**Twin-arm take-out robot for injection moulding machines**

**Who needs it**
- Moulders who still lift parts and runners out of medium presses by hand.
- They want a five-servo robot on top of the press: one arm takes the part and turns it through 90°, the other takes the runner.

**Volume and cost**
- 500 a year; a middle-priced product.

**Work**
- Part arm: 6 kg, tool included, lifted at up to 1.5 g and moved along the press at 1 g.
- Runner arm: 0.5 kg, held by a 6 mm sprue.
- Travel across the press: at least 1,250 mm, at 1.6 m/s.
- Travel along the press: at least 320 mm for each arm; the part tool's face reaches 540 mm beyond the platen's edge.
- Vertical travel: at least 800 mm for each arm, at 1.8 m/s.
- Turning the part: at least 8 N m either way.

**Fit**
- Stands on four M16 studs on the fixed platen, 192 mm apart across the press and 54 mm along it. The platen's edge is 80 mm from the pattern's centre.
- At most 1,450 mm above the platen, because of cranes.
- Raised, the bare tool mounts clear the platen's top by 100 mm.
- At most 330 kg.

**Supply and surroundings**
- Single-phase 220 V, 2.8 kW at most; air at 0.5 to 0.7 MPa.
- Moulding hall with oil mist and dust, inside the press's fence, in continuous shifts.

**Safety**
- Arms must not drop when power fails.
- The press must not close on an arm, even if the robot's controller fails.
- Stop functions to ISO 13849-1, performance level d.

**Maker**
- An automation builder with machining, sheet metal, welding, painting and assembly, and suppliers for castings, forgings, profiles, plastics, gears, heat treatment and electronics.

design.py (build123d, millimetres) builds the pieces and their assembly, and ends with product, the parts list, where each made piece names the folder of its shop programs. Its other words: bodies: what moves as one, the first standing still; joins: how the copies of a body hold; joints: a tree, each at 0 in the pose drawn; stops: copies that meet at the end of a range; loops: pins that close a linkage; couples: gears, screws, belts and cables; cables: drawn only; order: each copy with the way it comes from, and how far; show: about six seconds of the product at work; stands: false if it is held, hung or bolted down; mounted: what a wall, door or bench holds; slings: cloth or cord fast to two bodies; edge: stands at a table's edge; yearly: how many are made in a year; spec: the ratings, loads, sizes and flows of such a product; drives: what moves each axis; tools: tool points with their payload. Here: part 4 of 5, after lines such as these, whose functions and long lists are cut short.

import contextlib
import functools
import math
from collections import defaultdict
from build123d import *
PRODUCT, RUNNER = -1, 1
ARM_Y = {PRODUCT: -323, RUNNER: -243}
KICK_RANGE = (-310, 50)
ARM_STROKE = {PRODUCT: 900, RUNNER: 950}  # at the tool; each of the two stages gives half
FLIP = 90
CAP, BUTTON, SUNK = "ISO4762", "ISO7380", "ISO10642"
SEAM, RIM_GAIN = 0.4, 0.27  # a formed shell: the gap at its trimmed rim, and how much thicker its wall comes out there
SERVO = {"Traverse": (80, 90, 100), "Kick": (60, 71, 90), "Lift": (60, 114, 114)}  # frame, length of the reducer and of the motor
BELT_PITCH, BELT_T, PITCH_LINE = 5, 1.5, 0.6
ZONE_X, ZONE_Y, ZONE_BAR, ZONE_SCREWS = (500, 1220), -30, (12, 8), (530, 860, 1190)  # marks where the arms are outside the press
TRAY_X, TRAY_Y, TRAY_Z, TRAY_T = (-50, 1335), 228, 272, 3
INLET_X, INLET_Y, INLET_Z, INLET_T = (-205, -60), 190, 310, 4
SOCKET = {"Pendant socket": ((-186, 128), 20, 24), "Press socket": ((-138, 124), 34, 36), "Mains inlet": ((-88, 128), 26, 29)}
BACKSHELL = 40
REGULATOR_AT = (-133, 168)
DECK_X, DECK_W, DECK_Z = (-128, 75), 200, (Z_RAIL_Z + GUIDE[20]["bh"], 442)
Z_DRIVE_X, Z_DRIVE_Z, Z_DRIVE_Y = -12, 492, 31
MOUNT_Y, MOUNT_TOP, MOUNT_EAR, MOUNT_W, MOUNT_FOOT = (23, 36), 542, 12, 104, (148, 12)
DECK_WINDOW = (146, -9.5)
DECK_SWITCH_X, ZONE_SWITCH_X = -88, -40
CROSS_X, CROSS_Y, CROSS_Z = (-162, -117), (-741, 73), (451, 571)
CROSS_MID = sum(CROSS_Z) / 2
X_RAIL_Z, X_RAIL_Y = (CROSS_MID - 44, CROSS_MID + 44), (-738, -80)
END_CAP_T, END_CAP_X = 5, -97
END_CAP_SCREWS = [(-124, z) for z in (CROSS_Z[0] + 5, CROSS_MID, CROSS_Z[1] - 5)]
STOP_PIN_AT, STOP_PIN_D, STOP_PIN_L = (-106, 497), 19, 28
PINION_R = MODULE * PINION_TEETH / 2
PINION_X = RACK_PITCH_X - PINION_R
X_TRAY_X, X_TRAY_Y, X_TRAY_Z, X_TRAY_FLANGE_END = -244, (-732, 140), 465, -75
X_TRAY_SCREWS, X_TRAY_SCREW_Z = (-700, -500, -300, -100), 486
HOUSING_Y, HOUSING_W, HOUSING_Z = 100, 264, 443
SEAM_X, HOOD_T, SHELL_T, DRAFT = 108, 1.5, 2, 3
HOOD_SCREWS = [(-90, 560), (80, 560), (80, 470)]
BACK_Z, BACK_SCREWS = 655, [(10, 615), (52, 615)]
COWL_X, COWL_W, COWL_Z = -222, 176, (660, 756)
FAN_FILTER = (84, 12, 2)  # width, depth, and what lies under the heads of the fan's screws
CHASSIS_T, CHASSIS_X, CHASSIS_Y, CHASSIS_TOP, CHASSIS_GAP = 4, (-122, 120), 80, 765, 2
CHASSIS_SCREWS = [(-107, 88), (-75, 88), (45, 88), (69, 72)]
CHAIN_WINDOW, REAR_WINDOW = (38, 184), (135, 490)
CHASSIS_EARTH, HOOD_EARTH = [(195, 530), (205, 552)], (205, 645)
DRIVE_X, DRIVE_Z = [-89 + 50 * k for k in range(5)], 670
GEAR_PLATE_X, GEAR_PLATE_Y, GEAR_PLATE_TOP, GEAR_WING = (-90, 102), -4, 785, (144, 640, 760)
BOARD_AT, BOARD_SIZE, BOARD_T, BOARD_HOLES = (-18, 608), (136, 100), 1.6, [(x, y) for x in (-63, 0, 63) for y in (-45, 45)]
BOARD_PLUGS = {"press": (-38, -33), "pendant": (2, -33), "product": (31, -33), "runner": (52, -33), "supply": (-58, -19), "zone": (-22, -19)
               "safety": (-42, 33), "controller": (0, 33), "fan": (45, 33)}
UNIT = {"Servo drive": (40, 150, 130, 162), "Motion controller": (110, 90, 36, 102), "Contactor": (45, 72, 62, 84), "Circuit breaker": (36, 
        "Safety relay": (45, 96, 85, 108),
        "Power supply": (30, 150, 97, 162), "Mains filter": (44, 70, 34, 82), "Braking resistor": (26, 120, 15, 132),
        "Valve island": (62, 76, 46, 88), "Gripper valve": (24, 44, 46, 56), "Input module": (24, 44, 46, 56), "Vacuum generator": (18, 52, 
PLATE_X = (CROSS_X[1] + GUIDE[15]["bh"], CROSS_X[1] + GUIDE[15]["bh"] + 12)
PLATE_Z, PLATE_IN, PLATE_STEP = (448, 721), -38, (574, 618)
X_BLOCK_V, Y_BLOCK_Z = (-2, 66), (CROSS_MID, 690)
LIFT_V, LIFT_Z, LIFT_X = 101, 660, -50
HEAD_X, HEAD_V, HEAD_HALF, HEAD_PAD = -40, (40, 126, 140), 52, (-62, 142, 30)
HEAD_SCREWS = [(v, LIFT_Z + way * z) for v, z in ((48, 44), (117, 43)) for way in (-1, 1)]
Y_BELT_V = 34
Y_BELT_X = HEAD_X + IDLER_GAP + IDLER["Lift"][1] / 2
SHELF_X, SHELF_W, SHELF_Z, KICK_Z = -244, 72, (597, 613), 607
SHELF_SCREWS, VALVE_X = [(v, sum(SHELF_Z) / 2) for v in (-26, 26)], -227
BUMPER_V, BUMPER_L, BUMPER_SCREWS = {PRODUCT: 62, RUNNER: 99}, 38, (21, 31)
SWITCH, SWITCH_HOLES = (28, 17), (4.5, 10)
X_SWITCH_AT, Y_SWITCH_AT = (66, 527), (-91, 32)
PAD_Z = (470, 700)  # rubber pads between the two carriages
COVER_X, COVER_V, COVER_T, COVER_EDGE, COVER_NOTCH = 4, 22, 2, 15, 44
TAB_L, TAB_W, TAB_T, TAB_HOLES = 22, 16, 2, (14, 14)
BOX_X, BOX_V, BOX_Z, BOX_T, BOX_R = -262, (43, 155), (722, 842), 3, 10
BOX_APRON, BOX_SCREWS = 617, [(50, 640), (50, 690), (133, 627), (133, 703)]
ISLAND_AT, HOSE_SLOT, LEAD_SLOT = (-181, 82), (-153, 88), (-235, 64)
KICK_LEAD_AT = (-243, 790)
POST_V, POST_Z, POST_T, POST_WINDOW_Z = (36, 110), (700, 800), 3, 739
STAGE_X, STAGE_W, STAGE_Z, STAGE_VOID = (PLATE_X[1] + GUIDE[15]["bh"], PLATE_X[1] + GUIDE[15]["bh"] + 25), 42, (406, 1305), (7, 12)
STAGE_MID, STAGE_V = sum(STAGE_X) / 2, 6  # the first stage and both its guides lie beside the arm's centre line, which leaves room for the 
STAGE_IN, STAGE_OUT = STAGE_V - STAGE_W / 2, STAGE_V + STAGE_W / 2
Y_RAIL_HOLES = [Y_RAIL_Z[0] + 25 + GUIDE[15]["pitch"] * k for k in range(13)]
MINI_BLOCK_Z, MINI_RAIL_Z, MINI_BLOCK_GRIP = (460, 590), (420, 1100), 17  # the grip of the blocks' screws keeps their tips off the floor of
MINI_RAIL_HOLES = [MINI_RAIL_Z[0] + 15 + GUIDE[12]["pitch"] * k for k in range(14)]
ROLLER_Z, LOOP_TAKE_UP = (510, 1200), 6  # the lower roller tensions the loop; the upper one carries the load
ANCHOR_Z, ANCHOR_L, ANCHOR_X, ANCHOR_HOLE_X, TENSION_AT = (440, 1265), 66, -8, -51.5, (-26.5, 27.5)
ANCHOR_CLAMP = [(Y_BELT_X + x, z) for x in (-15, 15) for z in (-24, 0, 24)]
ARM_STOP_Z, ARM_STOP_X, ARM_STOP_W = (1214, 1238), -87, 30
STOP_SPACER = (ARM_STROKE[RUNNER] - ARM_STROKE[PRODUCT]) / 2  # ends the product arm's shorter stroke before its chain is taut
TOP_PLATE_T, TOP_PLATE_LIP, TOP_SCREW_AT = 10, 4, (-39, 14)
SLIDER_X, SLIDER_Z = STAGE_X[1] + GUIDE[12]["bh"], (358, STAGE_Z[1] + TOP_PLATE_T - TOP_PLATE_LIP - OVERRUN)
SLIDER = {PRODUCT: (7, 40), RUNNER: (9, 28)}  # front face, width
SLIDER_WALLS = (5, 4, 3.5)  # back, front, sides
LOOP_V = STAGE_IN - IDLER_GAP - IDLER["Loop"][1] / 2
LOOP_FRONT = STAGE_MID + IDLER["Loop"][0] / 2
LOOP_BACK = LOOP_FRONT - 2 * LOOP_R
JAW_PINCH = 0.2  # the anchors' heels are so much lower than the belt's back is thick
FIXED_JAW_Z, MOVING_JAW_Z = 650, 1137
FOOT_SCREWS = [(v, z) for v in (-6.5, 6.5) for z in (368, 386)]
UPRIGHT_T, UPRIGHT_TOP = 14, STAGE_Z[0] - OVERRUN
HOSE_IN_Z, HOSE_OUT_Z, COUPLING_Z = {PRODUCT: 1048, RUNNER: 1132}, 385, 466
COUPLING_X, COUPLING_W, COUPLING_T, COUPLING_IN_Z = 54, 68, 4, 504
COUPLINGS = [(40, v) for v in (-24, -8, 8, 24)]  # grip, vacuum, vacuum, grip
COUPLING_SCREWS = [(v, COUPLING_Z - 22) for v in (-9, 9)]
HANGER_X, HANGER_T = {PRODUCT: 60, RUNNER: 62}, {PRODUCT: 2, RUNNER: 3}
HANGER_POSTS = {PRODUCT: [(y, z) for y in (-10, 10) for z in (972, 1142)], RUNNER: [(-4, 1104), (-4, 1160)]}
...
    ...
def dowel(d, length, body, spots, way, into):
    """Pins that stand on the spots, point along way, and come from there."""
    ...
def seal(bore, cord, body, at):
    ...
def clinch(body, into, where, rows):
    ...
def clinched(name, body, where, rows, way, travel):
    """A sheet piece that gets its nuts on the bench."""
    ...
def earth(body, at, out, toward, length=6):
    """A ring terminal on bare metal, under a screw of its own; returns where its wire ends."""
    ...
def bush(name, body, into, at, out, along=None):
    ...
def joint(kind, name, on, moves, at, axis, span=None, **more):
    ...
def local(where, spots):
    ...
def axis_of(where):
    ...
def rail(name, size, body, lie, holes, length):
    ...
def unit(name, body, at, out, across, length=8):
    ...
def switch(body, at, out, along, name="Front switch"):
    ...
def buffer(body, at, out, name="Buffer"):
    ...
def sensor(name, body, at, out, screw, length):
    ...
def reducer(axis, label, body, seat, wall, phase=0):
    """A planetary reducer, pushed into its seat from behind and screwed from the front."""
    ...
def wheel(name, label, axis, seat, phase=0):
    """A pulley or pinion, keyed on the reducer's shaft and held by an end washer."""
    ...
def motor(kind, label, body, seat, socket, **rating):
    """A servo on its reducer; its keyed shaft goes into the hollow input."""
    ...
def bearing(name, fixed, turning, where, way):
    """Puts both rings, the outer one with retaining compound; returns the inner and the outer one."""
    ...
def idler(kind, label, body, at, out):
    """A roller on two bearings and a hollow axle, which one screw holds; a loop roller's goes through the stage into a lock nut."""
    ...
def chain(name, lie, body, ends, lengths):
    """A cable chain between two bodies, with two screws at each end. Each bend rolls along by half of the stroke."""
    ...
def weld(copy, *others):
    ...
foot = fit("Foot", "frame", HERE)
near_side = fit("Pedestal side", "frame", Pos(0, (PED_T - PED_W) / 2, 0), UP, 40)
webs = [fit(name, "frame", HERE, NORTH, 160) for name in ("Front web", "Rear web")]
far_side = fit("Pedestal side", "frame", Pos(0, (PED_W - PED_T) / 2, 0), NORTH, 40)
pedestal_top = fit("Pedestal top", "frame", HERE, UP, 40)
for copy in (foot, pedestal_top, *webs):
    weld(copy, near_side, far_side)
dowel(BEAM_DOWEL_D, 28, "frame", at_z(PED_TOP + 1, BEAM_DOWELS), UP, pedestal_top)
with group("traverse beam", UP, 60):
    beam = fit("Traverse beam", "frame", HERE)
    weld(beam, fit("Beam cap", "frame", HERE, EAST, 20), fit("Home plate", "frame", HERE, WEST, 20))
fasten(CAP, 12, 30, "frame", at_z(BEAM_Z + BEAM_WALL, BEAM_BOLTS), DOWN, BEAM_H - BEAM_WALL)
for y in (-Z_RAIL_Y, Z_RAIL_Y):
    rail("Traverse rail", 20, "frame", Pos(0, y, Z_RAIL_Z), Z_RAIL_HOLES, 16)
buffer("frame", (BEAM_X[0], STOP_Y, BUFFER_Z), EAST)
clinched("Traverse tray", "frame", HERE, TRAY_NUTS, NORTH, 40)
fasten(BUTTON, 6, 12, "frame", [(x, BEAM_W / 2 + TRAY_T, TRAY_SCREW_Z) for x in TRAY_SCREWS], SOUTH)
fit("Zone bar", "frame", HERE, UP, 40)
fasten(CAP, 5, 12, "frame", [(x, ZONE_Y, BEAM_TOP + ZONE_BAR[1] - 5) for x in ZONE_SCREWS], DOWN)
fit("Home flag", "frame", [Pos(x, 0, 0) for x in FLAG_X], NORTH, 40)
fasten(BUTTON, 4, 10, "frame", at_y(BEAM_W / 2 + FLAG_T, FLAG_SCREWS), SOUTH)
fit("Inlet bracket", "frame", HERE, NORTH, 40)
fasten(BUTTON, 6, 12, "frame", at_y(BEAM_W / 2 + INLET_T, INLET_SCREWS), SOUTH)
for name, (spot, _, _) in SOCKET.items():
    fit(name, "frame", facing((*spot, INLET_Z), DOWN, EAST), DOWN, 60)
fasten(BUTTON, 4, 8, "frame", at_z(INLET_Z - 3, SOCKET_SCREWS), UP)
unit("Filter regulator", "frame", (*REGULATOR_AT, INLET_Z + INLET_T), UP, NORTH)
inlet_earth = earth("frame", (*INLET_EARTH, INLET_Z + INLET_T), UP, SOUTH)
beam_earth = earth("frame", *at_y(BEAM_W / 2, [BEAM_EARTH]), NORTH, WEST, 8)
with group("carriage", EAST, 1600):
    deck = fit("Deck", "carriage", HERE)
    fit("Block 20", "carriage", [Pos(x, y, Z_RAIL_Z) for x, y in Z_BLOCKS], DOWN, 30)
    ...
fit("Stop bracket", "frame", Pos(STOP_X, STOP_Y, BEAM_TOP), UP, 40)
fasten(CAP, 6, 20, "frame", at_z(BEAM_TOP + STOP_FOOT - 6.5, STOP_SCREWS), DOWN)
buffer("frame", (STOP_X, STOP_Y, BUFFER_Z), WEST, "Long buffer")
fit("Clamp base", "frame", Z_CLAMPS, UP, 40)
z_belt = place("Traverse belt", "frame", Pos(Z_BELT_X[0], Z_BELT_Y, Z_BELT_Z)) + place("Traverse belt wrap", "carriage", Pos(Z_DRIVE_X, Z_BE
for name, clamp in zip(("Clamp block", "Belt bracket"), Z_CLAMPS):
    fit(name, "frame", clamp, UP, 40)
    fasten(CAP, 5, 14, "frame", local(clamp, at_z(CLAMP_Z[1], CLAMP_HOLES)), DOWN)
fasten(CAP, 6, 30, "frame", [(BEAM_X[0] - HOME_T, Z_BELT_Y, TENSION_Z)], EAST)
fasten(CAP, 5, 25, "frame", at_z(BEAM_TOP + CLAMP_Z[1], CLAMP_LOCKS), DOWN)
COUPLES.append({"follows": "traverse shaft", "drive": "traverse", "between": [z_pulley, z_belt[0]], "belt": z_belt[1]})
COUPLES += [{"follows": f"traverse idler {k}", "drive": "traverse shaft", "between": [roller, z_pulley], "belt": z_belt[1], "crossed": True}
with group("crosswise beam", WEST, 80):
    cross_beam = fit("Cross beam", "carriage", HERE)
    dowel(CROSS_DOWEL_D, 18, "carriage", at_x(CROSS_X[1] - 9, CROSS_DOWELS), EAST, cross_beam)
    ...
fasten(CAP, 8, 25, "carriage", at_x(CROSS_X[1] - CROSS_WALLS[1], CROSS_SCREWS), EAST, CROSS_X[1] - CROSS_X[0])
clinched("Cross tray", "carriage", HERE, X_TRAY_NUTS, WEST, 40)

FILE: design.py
fasten(BUTTON, 5, 8, "carriage", [(CROSS_X[0] - 2, y, X_TRAY_SCREW_Z) for y in X_TRAY_SCREWS], EAST)


# Arm units

def on_arm(side, spots):
    """Places (x, v, z) on an arm."""
    return [Vector(x, ARM_Y[side] + side * v, z) for x, v, z in spots]


def either_way(side, z, v=0):
    """The place of a piece that both arms share: on the product arm it lies upside down."""
    return Pos(0, ARM_Y[side] + side * v, z) * Rot(0 if side == RUNNER else 180, 0, 0)


def on_stage(side):
    """The place of an arm's first stage, beside its centre line."""
    return Pos(0, ARM_Y[side] + side * STAGE_V, 0)


def tab(body, root, out):
    clinched("Cover tab", body, facing(root, EAST.cross(out), EAST), TAB_NUTS, EAST, 30)
    fasten(BUTTON, 4, 6 if root.X > 0 else 10, body, [root - out * TAB_HOLES[0] + EAST * TAB_T], WEST)


def arm_tabs(side):
    return [(Vector(PLATE_X[1], ARM_Y[side] + side * root.Y, root.Z), Vector(0, side * out.Y, out.Z)) for root, out in (COVER_TAB, COVER_SIDE)]


def wall_screws(body, tabs, wall):
    for root, out in tabs:
        spot, way = tab_screw(root, out, wall + RIM_GAIN)
        fasten(BUTTON, 4, 8, body, [spot], way)


def arm_carriage(side):
    """The plate with its blocks and its lift drive: a braked 400 W servo, a 10:1 reducer and a pulley between two idlers."""
    arm, centre, out, (back, front) = ARM[side], Pos(0, ARM_Y[side], 0), NORTH * side, PLATE_X
    body, seat = f"{arm} carriage", facing(*on_arm(side, [(LIFT_X, LIFT_V, LIFT_Z)]), EAST, UP)
    joint("slide", f"{arm} kick", "carriage", body, (CROSS_X[1], ARM_Y[side], CROSS_MID), NORTH, KICK_RANGE, after={f"{ARM[-side]} kick": KICK_RANGE[side == PRODUCT]})
    with group(body, SOUTH, 700):
        plate = fit(f"{arm.title()} plate", body, centre)
        fit("Block 15", body, [facing(spot, EAST, NORTH) for spot in on_arm(side, [(CROSS_X[1], v, z) for v in X_BLOCK_V for z in X_RAIL_Z])], WEST, 30)
        fasten(CAP, 4, 12, body, on_arm(side, at_x(front - 5, X_BLOCK_SCREWS)), WEST)
        fit("Block 15", body, [on_stage(side) * facing((STAGE_X[0], 0, z), WEST, UP) for z in Y_BLOCK_Z], EAST, 30)
        fasten(CAP, 4, 12, body, on_arm(side, at_x(back + 5, Y_BLOCK_SCREWS)), EAST)
        bumper = either_way(side, STOP_PIN_AT[1], BUMPER_V[side])
        fit("Bumper block", body, bumper, WEST, 30)
        fasten(CAP, 4, 25, body, local(bumper, [(CROSS_LAND + 6, -v, 0) for v in BUMPER_SCREWS]), EAST)
        buffer(body, *local(bumper, [(STOP_PIN_AT[0], 0, 0)]), out)
        switch(body, *on_arm(side, [(back, *X_SWITCH_AT)]), WEST, out, "Top switch")
        switch(body, *on_arm(side, [(*Y_SWITCH_AT, PLATE_Z[0])]), DOWN, EAST)
        if side == PRODUCT:
            with group("junction box", WEST, 60):
                box, floor = fit("Junction box", body, centre), fit("Box floor", body, centre, DOWN, 240)
                weld(box, floor)
                clinch(body, floor, HERE, [(on_arm(side, spots), way) for spots, way in BOX_NUTS])
                bush("Island", body, floor, *on_arm(side, [(*HOSE_SLOT, BOX_Z[0])]), DOWN, NORTH)
                bush("Lift lead", body, floor, *on_arm(side, [(*LEAD_SLOT, BOX_Z[0] + BOX_T)]), UP, EAST)
                bush("Lead", body, floor, *on_arm(side, at_y(BOX_V[0] + BOX_T, [KICK_LEAD_AT])), out, UP)
            fasten(BUTTON, 4, 10, body, on_arm(side, at_x(BOX_FRONT, BOX_SCREWS)), EAST)
            unit("Valve island", body, *on_arm(side, [(*ISLAND_AT, BOX_Z[0] + BOX_T)]), UP, NORTH, 10)
            JOINS.extend([copy, plate, "glue"] for copy in fit("Pad", body, [facing(spot, out) for spot in on_arm(side, [(sum(PLATE_X) / 2, PLATE_IN, z) for z in PAD_Z])], -out, 10))
        else:
            bush("Lead", body, clinched("Chain post", body, centre, POST_NUTS, WEST, 30), *on_arm(side, [(back - POST_T, Y_CHAIN_V[side], POST_WINDOW_Z)]), WEST, NORTH)
            fasten(BUTTON, 4, 12, body, on_arm(side, at_x(back - POST_T, POST_SCREWS)), EAST)
        fit("Lift head", body, either_way(side, LIFT_Z), EAST, 50)
        fasten(CAP, 6, 35, body, on_arm(side, at_x(front + 25, HEAD_SCREWS)), WEST)
        reducer("Lift", f"{arm} lift", body, seat, HEAD_X - LIFT_X)
        pulley = wheel("Lift pulley", f"{arm} lift", "Lift", seat)
        rollers = [idler("Lift", f"{arm} lift idler {k}", body, spot, EAST) for k, spot in enumerate(on_arm(side, at_x(HEAD_X, Y_IDLERS)), 1)]
        motor("Lift", f"{arm} lift", body, seat, -out, rated=600, peak=700, speed=1000, brake=True)  # peak as the belt's teeth bear; the brake holds 750 N
    return pulley, rollers


def kick_drive(side):
    """A 400 W servo and a 5:1 reducer, whose pinion runs on the rack."""
    arm, y = ARM[side], ARM_Y[side]
    body, label = f"{arm} carriage", f"{arm} kick"
    seat, phase = facing((PINION_X, y, KICK_Z), DOWN, EAST), math.degrees(min((y - gap for gap in RACK_GAPS), key=abs) / PINION_R)
    with group(f"{label} drive", WEST, 160):
        fit("Kick shelf", body, Pos(0, y, 0))
        unit("Gripper valve" if side == RUNNER else "Input module", body, (VALVE_X, y, SHELF_Z[1]), UP, EAST, 10)
        reducer("Kick", label, body, seat, KICK_Z - SHELF_Z[0], phase)
        pinion = wheel("Kick pinion", label, "Kick", seat, phase)
        motor("Kick", label, body, seat, WEST, rated=330, peak=460, speed=1100)  # the drive limits the peak to what the reducer's bearings take
    fasten(CAP, 6, 20, body, on_arm(side, at_x(PLATE_X[1] - 6.5, SHELF_SCREWS)), WEST)
    COUPLES.append({"follows": f"{label} shaft", "drive": label, "ratio": math.degrees(1 / PINION_R), "between": [pinion, rack]})


def belt_anchor(side, z, way):
    body = f"{ARM[side]} first stage"
    fit("Belt anchor", body, either_way(side, z), way, 40)
    fasten(BUTTON, 5, 16, body, on_arm(side, [(ANCHOR_HOLE_X, Y_BELT_V, screw) for screw in ANCHOR_SCREW_Z[z]]), -way)


def arm_stop(side, lie, spacer=0):
    """Its buffer meets the edge of the carriage plate a little beyond the end of the stroke."""
    body, where = f"{ARM[side]} first stage", on_stage(side) * lie
    with group(f"arm stop {len(PLACES['Arm stop']) + 1}", WEST, 40):
        fit("Arm stop", body, where)
        (seat,), out = local(where, [(ARM_STOP_X, 0, ARM_STOP_Z[0])]), -axis_of(where)
        if spacer:
            fit("Stop spacer", body, facing(seat, out), out, 20)
        buffer(body, seat + out * spacer, out)
    fasten(CAP, 4, 20, body, local(where, at_x(STAGE_X[0] - 10, ARM_STOP_SCREWS)), EAST)


def telescopic_arm(side, pulley, rollers):
    """The belt moves the first stage. A loop on that stage, clamped to the carriage and to the second stage, doubles the travel."""
    arm, centre, out, stroke = ARM[side], Pos(0, ARM_Y[side], 0), NORTH * side, (0, ARM_STROKE[side] / 2)
    carriage, first, second = (f"{arm} {part}" for part in ("carriage", "first stage", "second stage"))
    beside, moving_at, fixed_at = on_stage(side), either_way(side, MOVING_JAW_Z), either_way(side, FIXED_JAW_Z)
    joint("slide", f"{arm} lift", carriage, first, beside.position + (STAGE_X[0], 0, LIFT_Z), DOWN, stroke)
    joint("slide", f"{arm} telescope", first, second, beside.position + (SLIDER_X, 0, LIFT_Z), DOWN, stroke)
    with group(f"{arm} arm", UP, 1000):
        fit("First stage", first, beside)
        fit("Block 12", first, [beside * facing((SLIDER_X, 0, z), WEST, UP) for z in MINI_BLOCK_Z], EAST, 30)
        fasten(CAP, 3, 20, first, local(beside, at_x(STAGE_X[1] - MINI_BLOCK_GRIP, MINI_BLOCK_SCREWS)), EAST)
        rail("Lift rail", 15, first, beside * facing((STAGE_X[0], 0, 0), WEST, UP), Y_RAIL_HOLES, 16)
        arm_stop(side, ARM_STOPS[0], STOP_SPACER * (side == PRODUCT))
        with group(second, UP, 1000):
            stage = fit(f"{arm.title()} stage", second, centre)
            bush("Hose", second, stage, (slider_middle(side), ARM_Y[side] + SLIDER[side][1] / 2, HOSE_OUT_Z), NORTH)
            for z in [HOSE_IN_Z[side]] + [COUPLING_IN_Z] * (side == PRODUCT):
                bush("Arm" if side == PRODUCT else "Front", second, stage, (SLIDER[side][0], ARM_Y[side], z), EAST)
            rail("Telescope rail", 12, second, beside * facing((SLIDER_X, 0, 0), WEST, UP), MINI_RAIL_HOLES, 8)
            moving = fit("Moving anchor", second, moving_at, WEST, 30)
            dowel(ANCHOR_DOWEL_D, 12, second, local(moving_at, at_x(SLIDER_X + SLIDER_WALLS[0], MOVING_ANCHOR_DOWELS)), WEST, moving)
            fasten(CAP, 4, 10, second, local(moving_at, at_x(LOOP_FRONT + BELT_T + 4.5, MOVING_ANCHOR_SCREWS)), EAST)
        fit("Top plate", first, beside, UP, 30)
        fasten(CAP, 4, 16, first, local(beside, at_z(STAGE_Z[1] + TOP_PLATE_T - 4.5, TOP_SCREWS)), DOWN)
        belt_anchor(side, ANCHOR_Z[1], out)
        fasten(CAP, 5, 20, first, on_arm(side, [(*TENSION_AT, STAGE_Z[1] + TOP_PLATE_T - 5.5)]), DOWN)
        loop_rollers = [idler("Loop", f"{arm} loop idler {k}", first, *on_arm(side, [(STAGE_MID, STAGE_IN, z)]), -out) for k, z in enumerate(ROLLER_Z, 1)]
        loop = fit("Loop belt", first, Pos(0, ARM_Y[side] + side * LOOP_V, 0), "opened")
        fit("Loop jaw", second, moving_at * Pos(LOOP_FRONT + JAW_PINCH, 0, 0), -out, 40)
        fasten(CAP, 4, 16, second, local(moving_at, at_x(SLIDER_X, JAW_SCREWS)), WEST)
        fit("Loop jaw", carriage, fixed_at * Pos(LOOP_BACK - JAW_PINCH, 0, 0) * Rot(0, 180, 0), -out, 40)
        fixed = fit("Fixed anchor", carriage, fixed_at, WEST, 30)
    fasten(CAP, 4, 40, carriage, local(fixed_at, at_x(PLATE_X[0], JAW_SCREWS)), EAST)
    arm_stop(side, ARM_STOPS[1])
    belt_anchor(side, ANCHOR_Z[0], out)
    run, wrap = (facing(spot, out, UP) for spot in on_arm(side, [(Y_BELT_X, Y_BELT_V, ANCHOR_Z[0] - ANCHOR_L / 2), (Y_BELT_X, Y_BELT_V + BELT_T, LIFT_Z)]))
    belt = put(place("Lift belt", first, run) + place("Lift belt wrap", carriage, wrap), "threaded")
    fit("Belt plate", first, [either_way(side, z) for z in ANCHOR_Z], out, 20)
    fasten(BUTTON, 4, 12, first, [p for z in ANCHOR_Z for p in local(either_way(side, z), at_y(Y_BELT_V + BELT_T + 4, ANCHOR_CLAMP))], -out)
    tab(carriage, *arm_tabs(side)[0])
    fit(f"{arm.title()} cover", carriage, centre, EAST, 130)
    wall_screws(carriage, arm_tabs(side), COVER_T)
    COUPLES.append({"follows": f"{arm} lift shaft", "drive": f"{arm} lift", "between": [pulley, belt[0]], "belt": belt[1]})
    for k, (roller, loop_roller) in enumerate(zip(rollers, loop_rollers), 1):
        COUPLES.append({"follows": f"{arm} lift idler {k}", "drive": f"{arm} lift shaft", "between": [roller, pulley], "belt": belt[1], "crossed": True})
        COUPLES.append({"follows": f"{arm} loop idler {k}", "drive": f"{arm} lift", "between": [loop_roller, fixed], "belt": loop})
    COUPLES.append({"follows": f"{arm} telescope", "drive": f"{arm} loop idler 2", "between": [moving, loop_rollers[1]], "belt": loop})


lift_drives = {side: arm_carriage(side) for side in (RUNNER, PRODUCT)}
with group("crosswise cap", SOUTH, 60):
    fit("Cross cap", "carriage", HERE)
    fit("Stop pin", "carriage", facing(*at_y(CROSS_Y[0], [STOP_PIN_AT]), NORTH), NORTH, 30)
    fasten(SUNK, 5, 16, "carriage", at_y(CROSS_Y[0] - END_CAP_T, [STOP_PIN_AT]), NORTH)
fasten(SUNK, 5, 16, "carriage", at_y(CROSS_Y[0] - END_CAP_T, END_CAP_SCREWS), NORTH)
for side in (RUNNER, PRODUCT):
    kick_drive(side)
for side in (RUNNER, PRODUCT):
    telescopic_arm(side, *lift_drives[side])

# Flip wrist: an air piston pushes a rack along the pinion of the tool plate

WRIST = Vector(WRIST_X, ARM_Y[PRODUCT], 0)
WRIST_PIVOT = WRIST + (0, *PIVOT)
TOOL_POINT = WRIST_PIVOT + SOUTH * (TOOL_BACK + TOOL_T)
FLIP_STROKE = WRIST_R * math.radians(FLIP)
with group("wrist", DOWN, 80):
    wrist = fit("Wrist body", "product second stage", Pos(WRIST))
    JOINS.append([fit("Rod bush", "product second stage", Pos(WRIST), UP, 130), wrist, "press"])
    with group("wrist piston", UP, 220):
        wrist_rack = fit("Wrist rack", "wrist piston", Pos(WRIST))
        seal(12.5, 2, "wrist piston", WRIST + UP * ROD_SEAL_Z)
        seal(7, 2.5, "wrist piston", WRIST + UP * (ROD_TOP + ROD_SPIGOT[1] + SPIGOT_SEAL / 2))
        with group("piston", UP, 30):
            wrist_piston = fit("Wrist piston", "wrist piston", Pos(WRIST))
            JOINS.append([fit("Ring magnet", "wrist piston", Pos(WRIST + UP * (PISTON_Z[1] - PISTON_MAGNET[2])), DOWN, 15), wrist_piston, "glue"])
            bumpers = [fit("Piston bumper", "wrist piston", facing(WRIST + UP * z, way), way, 15) for z, way in ((PISTON_Z[0], DOWN), (PISTON_Z[2], UP))]
            JOINS += [[bumper, wrist_piston, "glue"] for bumper in bumpers]
        fasten(CAP, 6, 25, "wrist piston", [WRIST + UP * PISTON_SCREW_Z], DOWN)
        seal(39.5, 2.5, "wrist piston", WRIST + UP * PISTON_SEAL_Z)
        fit("Guide band", "wrist piston", Pos(WRIST + UP * GUIDE_BAND[1]), "opened")
    fit("Rack guide", "product second stage", Pos(WRIST), NORTH, 60)
    fasten(CAP, 5, 14, "product second stage", [WRIST + (0, WRIST_D / 2 + SADDLE_T / 2, z) for z in SADDLE_SCREW_Z], SOUTH)
    with group("cylinder plug", UP, 30):
        cylinder_plug = fit("Cylinder plug", "product second stage", Pos(WRIST))
        seal(41.5, 2.5, "product second stage", WRIST + UP * PLUG_SEAL_Z)
    fit("Wrist flange", "product second stage", Pos(WRIST), UP, 30)
    fasten(CAP, 4, 16, "product second stage", local(Pos(WRIST), at_z(SLIDER_Z[0] - 4.3, FLANGE_SCREWS)), DOWN)
    with group("tool plate", SOUTH, 80):
        tool_plate = fit("Tool plate", "tool plate", Pos(WRIST))
        wrist_pinion = fit("Wrist pinion", "tool plate", facing(WRIST_PIVOT, EAST, NORTH), NORTH, 50)
        dowel(DRIVE_PIN_D, 35, "tool plate", [WRIST_PIVOT + (-17.5, -DRIVE_PIN_R, 0)], EAST, tool_plate)
    pivot_pin, = dowel(PIVOT_D, 55, "tool plate", [WRIST_PIVOT + WEST * 27.5], EAST, tool_plate)
    for way in (EAST, WEST):
        rings = bearing("6900", "tool plate", "product second stage", facing(WRIST_PIVOT + way * (WRIST_W / 2), -way), way)
        JOINS += [[ring, seat, "press"] for ring, seat in zip(rings, (pivot_pin, wrist))]
    sensor("Wrist sensor", "product second stage", WRIST + (WRIST_W / 2 - SENSOR_SUNK, *SENSOR_AT), EAST, (SENSOR_SCREW, 0, SENSOR[2]), 10)
    fit("Air fitting", "product second stage", [facing(WRIST + (-WRIST_W / 2, 0, z), WEST) for z in PORT_Z], WEST, 20)
fasten(CAP, 5, 20, "product second stage", on_arm(PRODUCT, at_x(SLIDER_X - UPRIGHT_T, FOOT_SCREWS)), EAST)
joint("hinge", "flip", "product second stage", "tool plate", WRIST_PIVOT, EAST, (0, FLIP))
joint("slide", "flip piston", "product second stage", "wrist piston", WRIST + UP * BORE_FLOOR, UP, (0, FLIP_STROKE))
COUPLES.append({"follows": "flip", "drive": "flip piston", "ratio": FLIP / FLIP_STROKE, "between": [wrist_pinion, wrist_rack]})
DRIVES.append({"joint": "flip piston", "by": [wrist, wrist_piston], "rated": 745, "peak": 1064, "speed": 65})  # lifting the tool at 0.49 and 0.7 MPa

fit("Coupling plate", "product second stage", Pos(0, ARM_Y[PRODUCT], 0), EAST, 40)
fasten(BUTTON, 4, 8, "product second stage", on_arm(PRODUCT, at_x(SLIDER[PRODUCT][0] + COUPLING_T, COUPLING_SCREWS)), WEST)
fit("Tool coupling", "product second stage", [facing(spot, UP, EAST) for spot in on_arm(PRODUCT, at_z(COUPLING_Z + COUPLING_T, COUPLINGS))], UP, 25)
fit("Thin nut M8", "product second stage", [facing(spot, DOWN, EAST) for spot in on_arm(PRODUCT, at_z(COUPLING_Z, COUPLINGS))], DOWN, 20)

# Runner gripper: the piston's cross pin swings both jaws

GRIPPER = Vector(GRIPPER_X, ARM_Y[RUNNER], 0)
collar = fit("Gripper collar", "runner second stage", Pos(GRIPPER), DOWN, 60)
fasten(CAP, 5, 20, "runner second stage", on_arm(RUNNER, at_x(SLIDER_X - UPRIGHT_T, FOOT_SCREWS)), EAST)

with group("gripper", DOWN, 60):
    gripper = fit("Gripper body", "runner second stage", Pos(GRIPPER))
    gripper_bush = fit("Gripper bush", "runner second stage", Pos(GRIPPER), UP, 100)
    JOINS.append([gripper_bush, gripper, "press"])
    with group("gripper piston", UP, 150):
        gripper_piston = fit("Gripper piston", "gripper piston", Pos(GRIPPER))
        JOINS.append([fit("Rod magnet", "gripper piston", facing(GRIPPER + (0, -GRIP_MAGNET[1] / 2, GRIP_MAGNET_Z), NORTH), NORTH, 15), gripper_piston, "glue"])
        seal(16.5, 2, "gripper piston", GRIPPER + UP * (GRIP_FLOOR + 10))
        seal(7.3, 1.5, "gripper piston", GRIPPER + UP * GRIP_SEAL_Z)
    dowel(3, JAW_W, "gripper piston", [GRIPPER + (0, -JAW_W / 2, CROSS_PIN_Z)], NORTH, gripper_piston)
    with group("gripper plug", UP, 50):
        gripper_plug = fit("Gripper plug", "runner second stage", Pos(GRIPPER))
        seal(18.5, 2, "runner second stage", GRIPPER + UP * (GRIP_PLUG_Z + 5))
    jaws = []
    for name, way in (("rear jaw", -1), ("front jaw", 1)):
        pivot = GRIPPER + (way * JAW_PIVOT[0], 0, JAW_PIVOT[1])
        where = Pos(pivot) * Rot(0, 0, 90 + 90 * way) * Rot(0, JAW_OPEN, 0)
        slot = Plane(where).x_dir * SLOT_WAY.X + Plane(where).z_dir * SLOT_WAY.Y
        jaws.append(fit("Jaw", name, where, -slot, 50))
        joint("hinge", name, "runner second stage", name, pivot, NORTH * way, (0, JAW_OPEN))
        LOOPS.append({"between": [name, "gripper piston"], "at": list(GRIPPER + UP * CROSS_PIN_Z), "axis": list(NORTH), "type": "slot", "along": list(slot)})
    dowel(4, GRIPPER_W, "runner second stage", [GRIPPER + (x, -GRIPPER_W / 2, z) for x, z in ((-JAW_PIVOT[0], JAW_PIVOT[1]), JAW_PIVOT, (0, GRIP_PIN_Z))], NORTH, gripper)
    sensor("Gripper sensor", "runner second stage", GRIPPER + (GRIP_SENSOR_AT[0], GRIP_SENSOR[2] - GRIPPER_W / 2, GRIP_SENSOR_AT[1]), SOUTH, (GRIP_SENSOR_SCREW, 0, GRIP_SENSOR[2]), 8)
    fit("Air fitting", "runner second stage", [facing(GRIPPER + (-GRIPPER_W / 2, 0, z), WEST) for z in GRIP_PORT_Z], WEST, 20)
fasten(CAP, 5, 20, "runner second stage", [GRIPPER + (9.5, COLLAR_SCREW_V, (COLLAR_Z + SLIDER_Z[0]) / 2)], WEST)
JOINS.append([collar, gripper_plug, "clamp"])
joint("slide", "grip", "runner second stage", "gripper piston", GRIPPER + UP * GRIP_FLOOR, UP, (0, JAW_TRAVEL))
DRIVES.append({"joint": "grip", "by": [gripper, gripper_piston], "rated": 115, "peak": 165, "speed": 120})  # closing, at 0.49 and 0.7 MPa

# Chain hangers and the vacuum box

ON_RUNNER_ARM, ON_PRODUCT_ARM = (Vector(0, ARM_Y[side], 0) for side in (RUNNER, PRODUCT))
clinched("Runner hanger", "runner second stage", Pos(ON_RUNNER_ARM), HANGER_NUTS[RUNNER], EAST, 60)
fasten(BUTTON, 4, 8, "runner second stage", local(Pos(ON_RUNNER_ARM), at_x(SLIDER[RUNNER][0] + HANGER_T[RUNNER], HANGER_POSTS[RUNNER])), WEST)
fit("Long post", "product second stage", [facing(ON_PRODUCT_ARM + spot, EAST) for spot in at_x(SLIDER[PRODUCT][0], HANGER_POSTS[PRODUCT])], EAST, 60)
hanger = clinched("Product hanger", "product second stage", Pos(ON_PRODUCT_ARM), HANGER_NUTS[PRODUCT], EAST, 60)
fasten(CAP, 4, 60, "product second stage", local(Pos(ON_PRODUCT_ARM), at_x(DISPLAY_X, HANGER_POSTS[PRODUCT])), WEST)
bush("Hanger", "product second stage", hanger, ON_PRODUCT_ARM + (HANGER_X[PRODUCT], DISPLAY_Y, HOSE_IN_Z[PRODUCT]), WEST, NORTH)
display_tabs = [(root + ON_PRODUCT_ARM, out) for root, out in DISPLAY_TABS]
for y in EJECTOR_Y:
    unit("Vacuum generator", "product second stage", ON_PRODUCT_ARM + (DISPLAY_X, y, EJECTOR_Z), EAST, NORTH)
for root, out in display_tabs:
    tab("product second stage", root, out)
with group("display box", EAST, 70):
    display_box = fit("Display box", "product second stage", Pos(ON_PRODUCT_ARM))
    gauges, blanks = ([facing(spot + ON_PRODUCT_ARM, FACET_OUT, NORTH) for spot in on_facet(z)] for z in (GAUGE_Z, BLANK_Z))
    switches = place("Vacuum switch", "product second stage", *gauges)
    put(switches + place("Vacuum display", "product second stage", *gauges), FACET_OUT, 40)
    JOINS += [[copy, display_box, "snap"] for copy in switches + fit("Blanking plug", "product second stage", blanks, FACET_OUT, 20)]
wall_screws("product second stage", display_tabs, DISPLAY_T)

# Control gear

gear_plate = clinched("Gear plate", "carriage", HERE, GEAR_NUTS, UP, 60)
fasten(CAP, 5, 10, "carriage", at_z(MOUNT_TOP + 2, GEAR_PLATE_SCREWS), DOWN)
JOINS += [[post, gear_plate, "press"] for post in fit("Standoff", "carriage", [facing(spot, NORTH) for spot in at_y(GEAR_PLATE_Y, BOARD_POSTS)], NORTH, 20)]
BOARD = facing((BOARD_AT[0], GEAR_PLATE_Y + 8, BOARD_AT[1]), NORTH, WEST)
fit("Relay board", "carriage", BOARD, NORTH, 30)
fasten(BUTTON, 3, 6, "carriage", local(BOARD, at_z(BOARD_T, BOARD_HOLES)), SOUTH)
for name, (x, z) in GEAR.items():
    unit(name, "carriage", (x, GEAR_PLATE_Y + 2, z), NORTH, EAST)
with group("chassis", NORTH, 300):
    chassis = fit("Chassis", "carriage", HERE)
    clinch("carriage", chassis, HERE, CHASSIS_NUTS)
    bush("Window", "carriage", chassis, (CHASSIS_X[0] - CHASSIS_T, *REAR_WINDOW), WEST, NORTH)
    bush("Riser", "carriage", chassis, (*CHAIN_WINDOW, FLOOR), UP, NORTH)
    chassis_earth, bond_earth = (earth("carriage", spot, EAST, way) for spot, way in zip(at_x(CHASSIS_X[0], CHASSIS_EARTH), (DOWN, UP)))
    unit("Power supply", "carriage", (*SUPPLY_AT, FLOOR), UP, EAST)
    unit("Mains filter", "carriage", (*FILTER_AT, FLOOR), UP, EAST)
    unit("Braking resistor", "carriage", (CHASSIS_X[0] - CHASSIS_T, *RESISTOR_AT), WEST, UP)
    bush("Arm", "carriage", chassis, (CHASSIS_X[0] - CHASSIS_T, *RESISTOR_LEAD), WEST)
    for x in DRIVE_X:
        unit("Servo drive", "carriage", (x, FAR_WALL, DRIVE_Z), SOUTH, EAST)
fasten(BUTTON, 6, 12, "carriage", at_z(FLOOR, CHASSIS_SCREWS), DOWN)

# Cable chains

fit("Chain spacer", "runner carriage", Pos(ON_RUNNER_ARM), WEST, 60)
fit("Short post", "runner carriage", [facing(ON_RUNNER_ARM + spot + EAST * POST_T, EAST) for spot in POST_NUTS[0][0]], EAST, 60)
CHAIN_LIE = {"Traverse": Pos(0, Z_CHAIN_Y, TRAY_Z + TRAY_T),
             "Product kick": facing((X_CHAIN_X[PRODUCT], 0, X_TRAY_Z + 2), UP, NORTH), "Runner kick": facing((X_CHAIN_X[RUNNER], 0, X_TRAY_Z + 2), UP, NORTH),
             **{f"{ARM[side].title()} lift": facing((HANGER_X[side] - 2 * CHAIN[f"{ARM[side].title()} lift"][2], ARM_Y[side] + side * Y_CHAIN_V[side], 0), EAST, UP) for side in ARM}}
for name, body, ends, lengths in (("Traverse", "frame", ("frame", "carriage"), (8, 6)),
                                  ("Product kick", "product carriage", ("carriage", "product carriage"), (6, 8)), ("Runner kick", "runner carriage", ("carriage", "runner carriage"), (6, 25)),
                                  ("Product lift", "product carriage", ("product carriage", "product second stage"), (12, 6)), ("Runner lift", "runner carriage", ("runner carriage", "runner second stage"), (50, 8))):
    chain(name, CHAIN_LIE[name], body, ends, lengths)

# Covers

fit("Box lid", "product carriage", Pos(ON_PRODUCT_ARM), WEST, 200)
fasten(BUTTON, 4, 8, "product carriage", on_arm(PRODUCT, at_x(BOX_X, LID_SCREWS)), EAST)
with group("hood", UP, 450):
    hood = fit("Hood", "carriage", HERE)
    hood_back = fit("Hood back", "carriage", HERE, WEST, 150)
    weld(hood_back, hood, fit("Fan cowl", "carriage", HERE, WEST, 60))  # TIG
    for root, out in SHELL_TABS:
        spot, way = tab_screw(root, out, 0)
        weld(hood, clinched("Shell tab", "carriage", facing(root, way.cross(spot - root), spot - root), SHELL_TAB_NUTS, EAST - out, 30))
    clinch("carriage", hood_back, HERE, BACK_NUTS)
    hood_earth = earth("carriage", (CROSS_X[1], *HOOD_EARTH), EAST, DOWN)
    fit("Fan", "carriage", facing((COWL_X + HOOD_T, HOUSING_Y, COWL_MID), EAST, NORTH), EAST, 360)
    fit("Fan filter", "carriage", facing((COWL_X, HOUSING_Y, COWL_MID), WEST, NORTH), WEST, 30)
    fasten(BUTTON, 4, 12, "carriage", at_x(COWL_X - FAN_FILTER[2], FAN_SCREWS), EAST, FAN_FILTER[1] - FAN_FILTER[2])
fasten(BUTTON, 5, 12, "carriage", at_x(CROSS_X[1] - HOOD_T, BACK_SCREWS), EAST)
fasten(BUTTON, 4, 6, "carriage", at_y(HOUSING_FAR, HOOD_SCREWS), SOUTH)
fit("Housing front", "carriage", HERE, EAST, 120)
fasten(BUTTON, 4, 8, "carriage", [spot + CHIN_OUT * RIM_GAIN for spot in NOSE_SCREWS], -CHIN_OUT)
wall_screws("carriage", SHELL_TABS, SHELL_T)


# Cables and hoses
# Each ends at its unit's terminal or port; plugs, single cores and cable ties aren't drawn

MAINS, SIGNAL, SERVO_LEAD, WIRING, BUS, SWITCH_LEAD, EARTH, HOSE, TUBE = 10, 8, 7, 6, 5, 3, 3, 6, 4
RISER_X, DUCT_Y, DUCT_Z, PLUG_HIGH = 36, 79, 564, 10
DRIVE_FACE, DRIVE_BOTTOM, DRIVE_TOP = FAR_WALL - UNIT["Servo drive"][2], DRIVE_Z - UNIT["Servo drive"][1] / 2, DRIVE_Z + UNIT["Servo drive"][1] / 2
(CPU_X, CPU_Z), (CONTACTOR_X, CONTACTOR_Z), (BREAKER_X, BREAKER_Z), (SAFETY_X, SAFETY_Z) = GEAR.values()
SAFETY_BOTTOM, SAFETY_TOP = (SAFETY_Z + way * UNIT["Safety relay"][1] / 2 for way in (-1, 1))
CPU_FACE, GEAR_FACE = (GEAR_PLATE_Y + 2 + UNIT[name][2] for name in ("Motion controller", "Contactor"))
FILTER_TOP, SUPPLY_TOP = FLOOR + UNIT["Mains filter"][2], FLOOR + UNIT["Power supply"][2]
VALVE_TOP = SHELF_Z[1] + UNIT["Gripper valve"][2]
KICK_SOCKET = (PINION_X - 42, 0, KICK_Z + sum(SERVO["Kick"][1:]) - 14)
LIFT_SOCKET = (LIFT_X - sum(SERVO["Lift"][1:]) + 25, LIFT_V - 36, LIFT_Z)
LIFT_LEAD_X = LIFT_SOCKET[0] + 23.5


def cable(d, *legs, finish="black rubber"):
    """Runs through corners, in legs of (body, corner, ...). A corner is rounded by 3.2 diameters, or by its fourth number."""
    corners = [(body, Vector(*tuple(c)[:3]), (*c, 3.2 * d)[3]) for body, *leg in legs for c in leg]
    ways = [(b[1] - a[1]).normalized() for a, b in zip(corners, corners[1:])]
    through = [(*corners[0][:2], ways[0])]
    for (body, p, radius), a, b in zip(corners[1:], ways, ways[1:]):
        reach = radius * math.tan(math.radians(a.get_angle(b)) / 2)
        through += [(body, p - a * reach, a), (body, p + b * reach, b)]
    through.append((*corners[-1][:2], ways[-1]))
    through = [now for now, before in zip(through, [None, *through]) if not before or (now[1] - before[1]).length > 0.5]
    CABLES.append({"d": d, "finish": finish, "through": [[body, [round(n, 2) for n in p], [round(n, 3) for n in way]] for body, p, way in through]})


def in_chain(name, lane, fixed, bend, moving):
    """The legs of a cable that lies in a chain, lane beside its middle."""
    _, high, radius, centre, start, end = CHAIN[name]
    r = radius - high / 2
    way = math.copysign(1, centre - start)
    a, b, c, d = local(CHAIN_LIE[name], [(start + way * 20, lane, radius - r), (centre + way * r, lane, radius - r), (centre + way * r, lane, radius + r), (end + way * 20, lane, radius + r)])
    return (fixed, a), (bend, (*b, r), (*c, r)), (moving, d)


def traverse_run(lane, *start):
    """From the inlet along the tray and the traverse chain, to the foot of the riser in the chassis."""
    y, half = Z_CHAIN_Y + lane, CHAIN["Traverse"][1] / 2
    return ("frame", *start, (15, y, TRAY_Z + TRAY_T + half)), *in_chain("Traverse", lane, "frame", "frame", "carriage")[:2], ("carriage", (120, y, DECK_Z[1] - half), (RISER_X, y, DECK_Z[1] - half))


def from_socket(name, z):
    x, y = SOCKET[name][0]
    return (x, y, INLET_Z + BACKSHELL), (x, y, z), (-25, y, z)


def kick_run(side, y, x):
    """Down the housing at y, out of its rear window, and at x along the crosswise tray and through a kick chain."""
    name, z = f"{ARM[side].title()} kick", REAR_WINDOW[1]
    legs = in_chain(name, X_CHAIN_X[side] - x, "carriage", "carriage", f"{ARM[side]} carriage")
    return ("carriage", (DRIVE_X[0], y, z), (x, y, z), (x, 40, z), (x, -20, legs[0][1].Z)), *legs


def lift_run(side, v):
    return in_chain(f"{ARM[side].title()} lift", side * (Y_CHAIN_V[side] - v), *(f"{ARM[side]} {part}" for part in ("carriage", "first stage", "second stage")))


def on(side, part, *corners):
    return f"{ARM[side]} {part}", *on_arm(side, corners)


def plug(name, y=DUCT_Y):
    """Comes to one of the relay board's plugs from the front."""
    spot, = local(BOARD, [(*BOARD_PLUGS[name], BOARD_T + PLUG_HIGH)])
    return (spot.X, y, spot.Z), spot


def from_drive(k, y):
    return "carriage", (DRIVE_X[k], y, DRIVE_BOTTOM), *([(DRIVE_X[k], y, DUCT_Z), (DRIVE_X[0], y, DUCT_Z)] if k else [])


def from_board(name, y):
    return "carriage", *plug(name)[::-1], (DRIVE_X[0], y, 535)


def wire(d, *corners):
    cable(d, ("carriage", *corners))


# In the housing: mains, press and pendant; then the wiring between the units
cable(MAINS, *traverse_run(-20, *from_socket("Mains inlet", 383)), ("carriage", (RISER_X, 166, 510), (BREAKER_X, 50, 510), (BREAKER_X, 50, BREAKER_Z - 39)))
cable(SIGNAL, *traverse_run(-8, *from_socket("Press socket", 394)), ("carriage", (RISER_X, 178, 550), (20, 110, 550), *plug("press", 60)))
cable(SIGNAL, *traverse_run(2, *from_socket("Pendant socket", 403)), ("carriage", (RISER_X, 188, 541), (-20, 120, 541), *plug("pendant", 60)))
wire(WIRING, (BREAKER_X, GEAR_FACE, BREAKER_Z - 23), (BREAKER_X, DUCT_Y + 4, BREAKER_Z - 23), (-60, DUCT_Y + 4, 550), (-100, 147, 550), (-100, 147, FILTER_TOP))
wire(WIRING, (-100, 189, FILTER_TOP), (-100, 189, 570), (-100, DUCT_Y + 8, 570), (-100, DUCT_Y + 8, 660), (CONTACTOR_X, DUCT_Y + 8, CONTACTOR_Z - 22), (CONTACTOR_X, GEAR_FACE, CONTACTOR_Z - 22))
wire(WIRING, (-80, 195, FILTER_TOP), (-80, 195, DRIVE_BOTTOM))
wire(WIRING, (-82, 186, FILTER_TOP), (-82, 186, 556), (SUPPLY_AT[0] - 30, 189, 572), (SUPPLY_AT[0], 145, 572), (SUPPLY_AT[0], 145, SUPPLY_TOP))
wire(WIRING, (CONTACTOR_X, 40, CONTACTOR_Z + 36), (CONTACTOR_X, 40, 795), (DRIVE_X[-1], 130, 795), (DRIVE_X[-1], 130, DRIVE_TOP))
for a, b in zip(DRIVE_X, DRIVE_X[1:]):
    for d, y in ((TUBE, 115), (WIRING, 150), (BUS, 180)):
        wire(d, (a, y, DRIVE_TOP), (a, y, DRIVE_TOP + 21), (b, y, DRIVE_TOP + 21), (b, y, DRIVE_TOP))
wire(BUS, (CPU_X - 25, CPU_FACE, CPU_Z + 27), (CPU_X - 25, 60, CPU_Z + 27), (DRIVE_X[0], 78, DRIVE_Z + 45), (DRIVE_X[0], DRIVE_FACE, DRIVE_Z + 45))
RESISTOR_X = CHASSIS_X[0] - CHASSIS_T - UNIT["Braking resistor"][2] / 2
wire(BUS, (RESISTOR_X, RESISTOR_LEAD[0], RESISTOR_AT[1] - UNIT["Braking resistor"][0] / 2), (RESISTOR_X, *RESISTOR_LEAD), (DRIVE_X[1], *RESISTOR_LEAD), (DRIVE_X[1], RESISTOR_LEAD[0], DRIVE_BOTTOM))
wire(BUS, (SUPPLY_AT[0], 55, SUPPLY_TOP), (SUPPLY_AT[0], 55, 562), (60, 75, 556), *plug("supply", 60))
wire(WIRING, (CPU_X, CPU_FACE, CPU_Z - 27), (CPU_X, 55, CPU_Z - 27), *plug("controller", 55))
wire(WIRING, (SAFETY_X, 68, SAFETY_BOTTOM), (SAFETY_X, 68, 625), *plug("safety", 68))
wire(TUBE, (SAFETY_X - 7, 25, SAFETY_TOP), (SAFETY_X - 7, 25, 782), (CONTACTOR_X, 25, 782), (CONTACTOR_X, 25, CONTACTOR_Z + 36))
wire(TUBE, (SAFETY_X, 70, SAFETY_TOP), (SAFETY_X, 70, 770), (DRIVE_X[-1], 105, 770), (DRIVE_X[-1], 105, DRIVE_TOP))
ZONE_LEAD_X, ZONE_LEAD_Z = Z_DRIVE_X + DECK_WINDOW[0] / 2 - 3.5, DECK_Z[0] - SWITCH[1] / 2
wire(SWITCH_LEAD, (ZONE_SWITCH_X + SWITCH[0], ZONE_Y, ZONE_LEAD_Z), (ZONE_LEAD_X, ZONE_Y, ZONE_LEAD_Z), (ZONE_LEAD_X, 6, ZONE_LEAD_Z), (ZONE_LEAD_X, 6, 525), (50, 70, 525), (45, 70, 575), *plug("zone", 70))
for k, name in ((4, "brake 1"), (2, "brake 2")):
    wire(TUBE, (DRIVE_X[k], DRIVE_FACE, DRIVE_Z - 45), (DRIVE_X[k], 75, DRIVE_Z - 45), *plug(name, 75))
wire(SWITCH_LEAD, (COWL_X + HOOD_T + 25, HOUSING_Y - 36, COWL_MID), (-125, HOUSING_Y - 36, COWL_MID), (-100, 50, 680), *plug("fan", 50))
wire(SWITCH_LEAD, (DECK_SWITCH_X + SWITCH[1] / 2, 108, 432), (15, 108, 432), (RISER_X + 12, 170, 432), (RISER_X + 12, 170, 550), (20, DUCT_Y, 560), (10, DUCT_Y, CPU_Z - 27), (10, CPU_FACE, CPU_Z - 27))
PRESSURE_LEAD, PRESSURE_LANE = (REGULATOR_AT[0] + UNIT["Filter regulator"][1] / 2, REGULATOR_AT[1], 380), 7.5
cable(SWITCH_LEAD, *traverse_run(PRESSURE_LANE, PRESSURE_LEAD, (-30, *PRESSURE_LEAD[1:])),
      ("carriage", (RISER_X, Z_CHAIN_Y + PRESSURE_LANE, 572), (2, DUCT_Y, 572), (2, DUCT_Y, CPU_Z - 27), (2, CPU_FACE, CPU_Z - 27)))
wire(SERVO_LEAD, (DRIVE_X[1], 205, DRIVE_BOTTOM), (DRIVE_X[1], 205, 580), (Z_DRIVE_X - 4, 205, 558), (Z_DRIVE_X - 4, 205, Z_DRIVE_Z + 52))

# Earth: from the shell of the mains inlet to its bracket and to the beam; from the filter to the chassis, and on to the hood
MAINS_SHELL, MAINS_R = Vector(*SOCKET["Mains inlet"][0], INLET_Z + 18), SOCKET["Mains inlet"][1] / 2 - 0.2
for body, *corners in (("frame", MAINS_SHELL + NORTH * MAINS_R, MAINS_SHELL + NORTH * 21, inlet_earth + SOUTH * 8, inlet_earth),
                       ("frame", MAINS_SHELL + EAST * MAINS_R, MAINS_SHELL + EAST * 24, beam_earth + (-30, 12, 0), beam_earth + WEST * 16, beam_earth),
                       ("carriage", (FILTER_AT[0], chassis_earth.Y, FILTER_TOP), (FILTER_AT[0], chassis_earth.Y, FILTER_TOP + 15), chassis_earth + DOWN * 15, chassis_earth),
                       ("carriage", bond_earth, bond_earth + UP * 8, (-110, 180, 607), hood_earth + DOWN * 8, hood_earth)):
    cable(EARTH, (body, *corners), finish="#8fb81e plastic")

# To the product carriage: air, inputs and outputs, kick motor, lift motor
BOX_Z_LANE = BOX_Z[0] + BOX_T + CHAIN["Product kick"][1] / 2
ISLAND_SIDE = ISLAND_AT[1] + UNIT["Valve island"][0] / 2
AIR_OUT = (REGULATOR_AT[0] + UNIT["Filter regulator"][1] / 2, 350)


def air_run(side, lane, y, x):
    outlet, z, riser = REGULATOR_AT[1] + 8 * side, AIR_OUT[1], Z_CHAIN_Y + lane
    return *traverse_run(lane, (AIR_OUT[0], outlet, z), (-30, outlet, z)), ("carriage", (RISER_X, riser, 540), (-20, y, 540), (DRIVE_X[0], y, 540)), *kick_run(side, y, x)


cable(HOSE, *air_run(PRODUCT, 12, 100, -178), on(PRODUCT, "carriage", (-178, ISLAND_SIDE, BOX_Z_LANE)))
cable(BUS, from_board("product", 110), *kick_run(PRODUCT, 110, -185), on(PRODUCT, "carriage", (-185, ISLAND_SIDE, BOX_Z_LANE)))
cable(SERVO_LEAD, from_drive(0, 120), *kick_run(PRODUCT, 120, -193),
      on(PRODUCT, "carriage", (-193, 135, BOX_Z_LANE), (-200, 122, KICK_LEAD_AT[1]), (KICK_LEAD_AT[0], 90, KICK_LEAD_AT[1]), (KICK_LEAD_AT[0], 22, KICK_LEAD_AT[1]), (-250, 0, KICK_SOCKET[2]), KICK_SOCKET))
cable(SERVO_LEAD, from_drive(2, 130), *kick_run(PRODUCT, 130, -202),
      on(PRODUCT, "carriage", (-202, 135, BOX_Z_LANE), (-215, 125, 800), (LIFT_LEAD_X, LIFT_SOCKET[1], 800), (LIFT_LEAD_X, *LIFT_SOCKET[1:]), LIFT_SOCKET))

# To the runner carriage
RUNNER_LANE = X_TRAY_Z + 2 + 2 * CHAIN["Runner kick"][2] - CHAIN["Runner kick"][1] / 2
for d, start, x in ((HOSE, air_run(RUNNER, 20, 140, -214), -214), (BUS, (from_board("runner", 150), *kick_run(RUNNER, 150, -220)), -220)):
    cable(d, *start, on(RUNNER, "carriage", (x, 46, RUNNER_LANE), (x, 46, 632), (x - 6, UNIT["Gripper valve"][1] / 2, 632)))
cable(SERVO_LEAD, from_drive(3, 160), *kick_run(RUNNER, 160, -226.5),
      on(RUNNER, "carriage", (-226.5, 48, RUNNER_LANE), (-226.5, 48, 680), (-250, 0, 715), (-250, 0, KICK_SOCKET[2]), KICK_SOCKET))
cable(SERVO_LEAD, from_drive(4, 170), *kick_run(RUNNER, 170, -234), on(RUNNER, "carriage", (-234, LIFT_SOCKET[1], RUNNER_LANE), (LIFT_LEAD_X, *LIFT_SOCKET[1:]), LIFT_SOCKET))

# Home switches of the kick and lift axes
for side in ARM:
    for way, start in ((1, [(-99, *X_SWITCH_AT), (-99, 32, X_SWITCH_AT[1])]), (-1, [(*Y_SWITCH_AT, PLATE_Z[0] - 10), (-103, Y_SWITCH_AT[1], PLATE_Z[0] - 10), (-99, -34, PLATE_Z[0] - 10)])):
        cable(SWITCH_LEAD, on(side, "carriage", *start, (-99, 33 * way, 578), (-104, 38 * way, 592), (-104, 38 * way, 628), (VALVE_X, 38 * way, 628), (VALVE_X, way * UNIT["Gripper valve"][1] / 2, 628)))
cable(TUBE, on(PRODUCT, "carriage", (VALVE_X, 13, VALVE_TOP), (VALVE_X, 13, 690), *[(x, LEAD_SLOT[1] + 3, z) for x, z in ((LEAD_SLOT[0] - 5, 705), (LEAD_SLOT[0] - 5, 750), (ISLAND_AT[0] - 38, 750))]))


# Up the product arm's chain: air for the ejectors, for the tool's grippers and for the wrist, and the leads of the vacuum switches and the wrist's sensor
LANE_X = HANGER_X[PRODUCT] - CHAIN["Product lift"][1] / 2


def from_island(v):
    x, floor = HOSE_SLOT[0], BOX_Z[0] + BOX_T
    return on(PRODUCT, "carriage", (x, v, floor), (x, v, floor - 20), (-110, v, floor - 20)), *lift_run(PRODUCT, v)[1:2], on(PRODUCT, "second stage", (LANE_X, v, 1085))


def down_the_arm(side, x, v, z):
    return (x, v, z), (x, v, HOSE_OUT_Z)


EJECTOR_END = EJECTOR_Z - UNIT["Vacuum generator"][1] / 2
COUPLING_TOP = COUPLING_Z + COUPLING_T + 14
for v, y, (x, port) in zip((68, 76), EJECTOR_Y, COUPLINGS[2:0:-1]):
    low, high, lane = HOSE_IN_Z[PRODUCT] - 4, HOSE_IN_Z[PRODUCT] + 3, math.copysign(5.5, port)
    cable(HOSE, *from_island(v), on(PRODUCT, "second stage", (LANE_X, v, low), (32, -y, low), (84, -y, low), (84, -y, EJECTOR_END)))
    cable(TUBE, on(PRODUCT, "second stage", (70, -y, EJECTOR_END), (70, -y, high), (50, -y, high), (22, lane, high), (-4, lane, high), (-4, lane, COUPLING_IN_Z - 2), (x, port, COUPLING_IN_Z - 2), (x, port, COUPLING_TOP)))
for v, (x, port) in zip((84, 90), COUPLINGS[::3]):
    z, lane = HOSE_IN_Z[PRODUCT] - 1, math.copysign(2.5, port)
    cable(TUBE, *from_island(v), on(PRODUCT, "second stage", (LANE_X, v, z - 10), (LANE_X, lane, z), (-8, lane, z), (-8, lane, COUPLING_IN_Z + 3), (22, lane, COUPLING_IN_Z + 3), (x, port, COUPLING_IN_Z + 3), (x, port, COUPLING_TOP)))
GAUGE_BACKS = [spot + ON_PRODUCT_ARM - FACET_OUT * 15 for spot in on_facet(GAUGE_Z)]
GAUGE_R = GAUGE_D / 2 - 0.5
for back, y in zip(GAUGE_BACKS, EJECTOR_Y):  # a sensing tube from each ejector
    start, end = back + FACET_OUT * 7 + FACET * GAUGE_R, ON_PRODUCT_ARM + (DISPLAY_X + 26, y - math.copysign(6, y), EJECTOR_END)
    cable(TUBE, ("product second stage", start, start + FACET * 10, end + DOWN * 10, end))
lead_end = GAUGE_BACKS[0] + FACET * GAUGE_R  # one lead serves both switches, with a core for each
lead_v = ARM_Y[PRODUCT] - lead_end.Y
cable(SWITCH_LEAD, *from_island(112), on(PRODUCT, "second stage", (LANE_X, 112, HOSE_IN_Z[PRODUCT]), (32, lead_v, HOSE_IN_Z[PRODUCT]), (lead_end.X + 3, lead_v, HOSE_IN_Z[PRODUCT])), ("product second stage", lead_end))
cable(SWITCH_LEAD, ("product second stage", GAUGE_BACKS[0] + NORTH * GAUGE_R, GAUGE_BACKS[1] + SOUTH * GAUGE_R))
for d, v, x, end in ((TUBE, 96, -8, [(-8, -32, PORT_Z[0]), (-72, -32, PORT_Z[0]), (-72, 0, PORT_Z[0]), (WRIST_X - WRIST_W / 2 - 14, 0, PORT_Z[0])]),
                     (TUBE, 102, -5, [(-5, -36, PORT_Z[1]), (-72, -36, PORT_Z[1]), (-72, 0, PORT_Z[1]), (WRIST_X - WRIST_W / 2 - 14, 0, PORT_Z[1])]),
                     (SWITCH_LEAD, 108, -2, [(-2, -34, 340), (28, -34, 340), (28, -SENSOR_AT[0], 325), (WRIST_X + WRIST_W / 2 - SENSOR_SUNK + SENSOR[2], -SENSOR_AT[0], 320)])):
    z = HOSE_IN_Z[PRODUCT] - 5
    cable(d, *from_island(v), on(PRODUCT, "second stage", (LANE_X, v, z - 10), (LANE_X, 0, z), *down_the_arm(PRODUCT, x, 0, z), (*end[0][:2], HOSE_OUT_Z), *end))

# Up the runner arm's chain: air for the gripper, and its sensor's lead; they enter the arm from the front, where nothing of the carriage reaches
RUNNER_LANE_X = [legs[1].X for legs in lift_run(RUNNER, Y_CHAIN_V[RUNNER])[::2]]
for d, k, end in ((TUBE, -1, [(-8, 46, GRIP_PORT_Z[0]), (-50, 46, GRIP_PORT_Z[0]), (-50, 0, GRIP_PORT_Z[0]), (GRIPPER_X - GRIPPER_W / 2 - 14, 0, GRIP_PORT_Z[0])]),
                  (TUBE, 0, [(-4, 42, GRIP_PORT_Z[1]), (-50, 42, GRIP_PORT_Z[1]), (-50, 0, GRIP_PORT_Z[1]), (GRIPPER_X - GRIPPER_W / 2 - 14, 0, GRIP_PORT_Z[1])]),
                  (SWITCH_LEAD, 1, [(-1, 42, 320), (-24, 20, 320), (-24, -26, 310), (-1, -26, 275), (-1, -GRIPPER_W / 2, 272)])):
    v, x, z, lane = Y_CHAIN_V[RUNNER] + 9 * k, end[0][0], HOSE_IN_Z[RUNNER] + 2, 4 * k
    cable(d, on(RUNNER, "carriage", (VALVE_X, 13 * k, VALVE_TOP), (VALVE_X, 13 * k, 715), (VALVE_X, v, 715), (-140, v, POST_WINDOW_Z), (RUNNER_LANE_X[0], v, POST_WINDOW_Z)), *lift_run(RUNNER, v),
          on(RUNNER, "second stage", (RUNNER_LANE_X[1], v, z), (34, lane, z), *down_the_arm(RUNNER, x, lane, z), (*end[0][:2], HOSE_OUT_Z), *end))


# Pieces

WHITE, BLUE, BLACK, GREY = "#eceef0 paint", "#1a86f0 paint", "#242426 paint", "#9a9b9e paint"
STEEL, SHEET, ALLOY, EXTRUDED, TURNED = "mild steel S235", "steel DC01", "aluminium 6061-T6", "aluminium 6063-T6", "free-cutting steel 11SMnPb30"
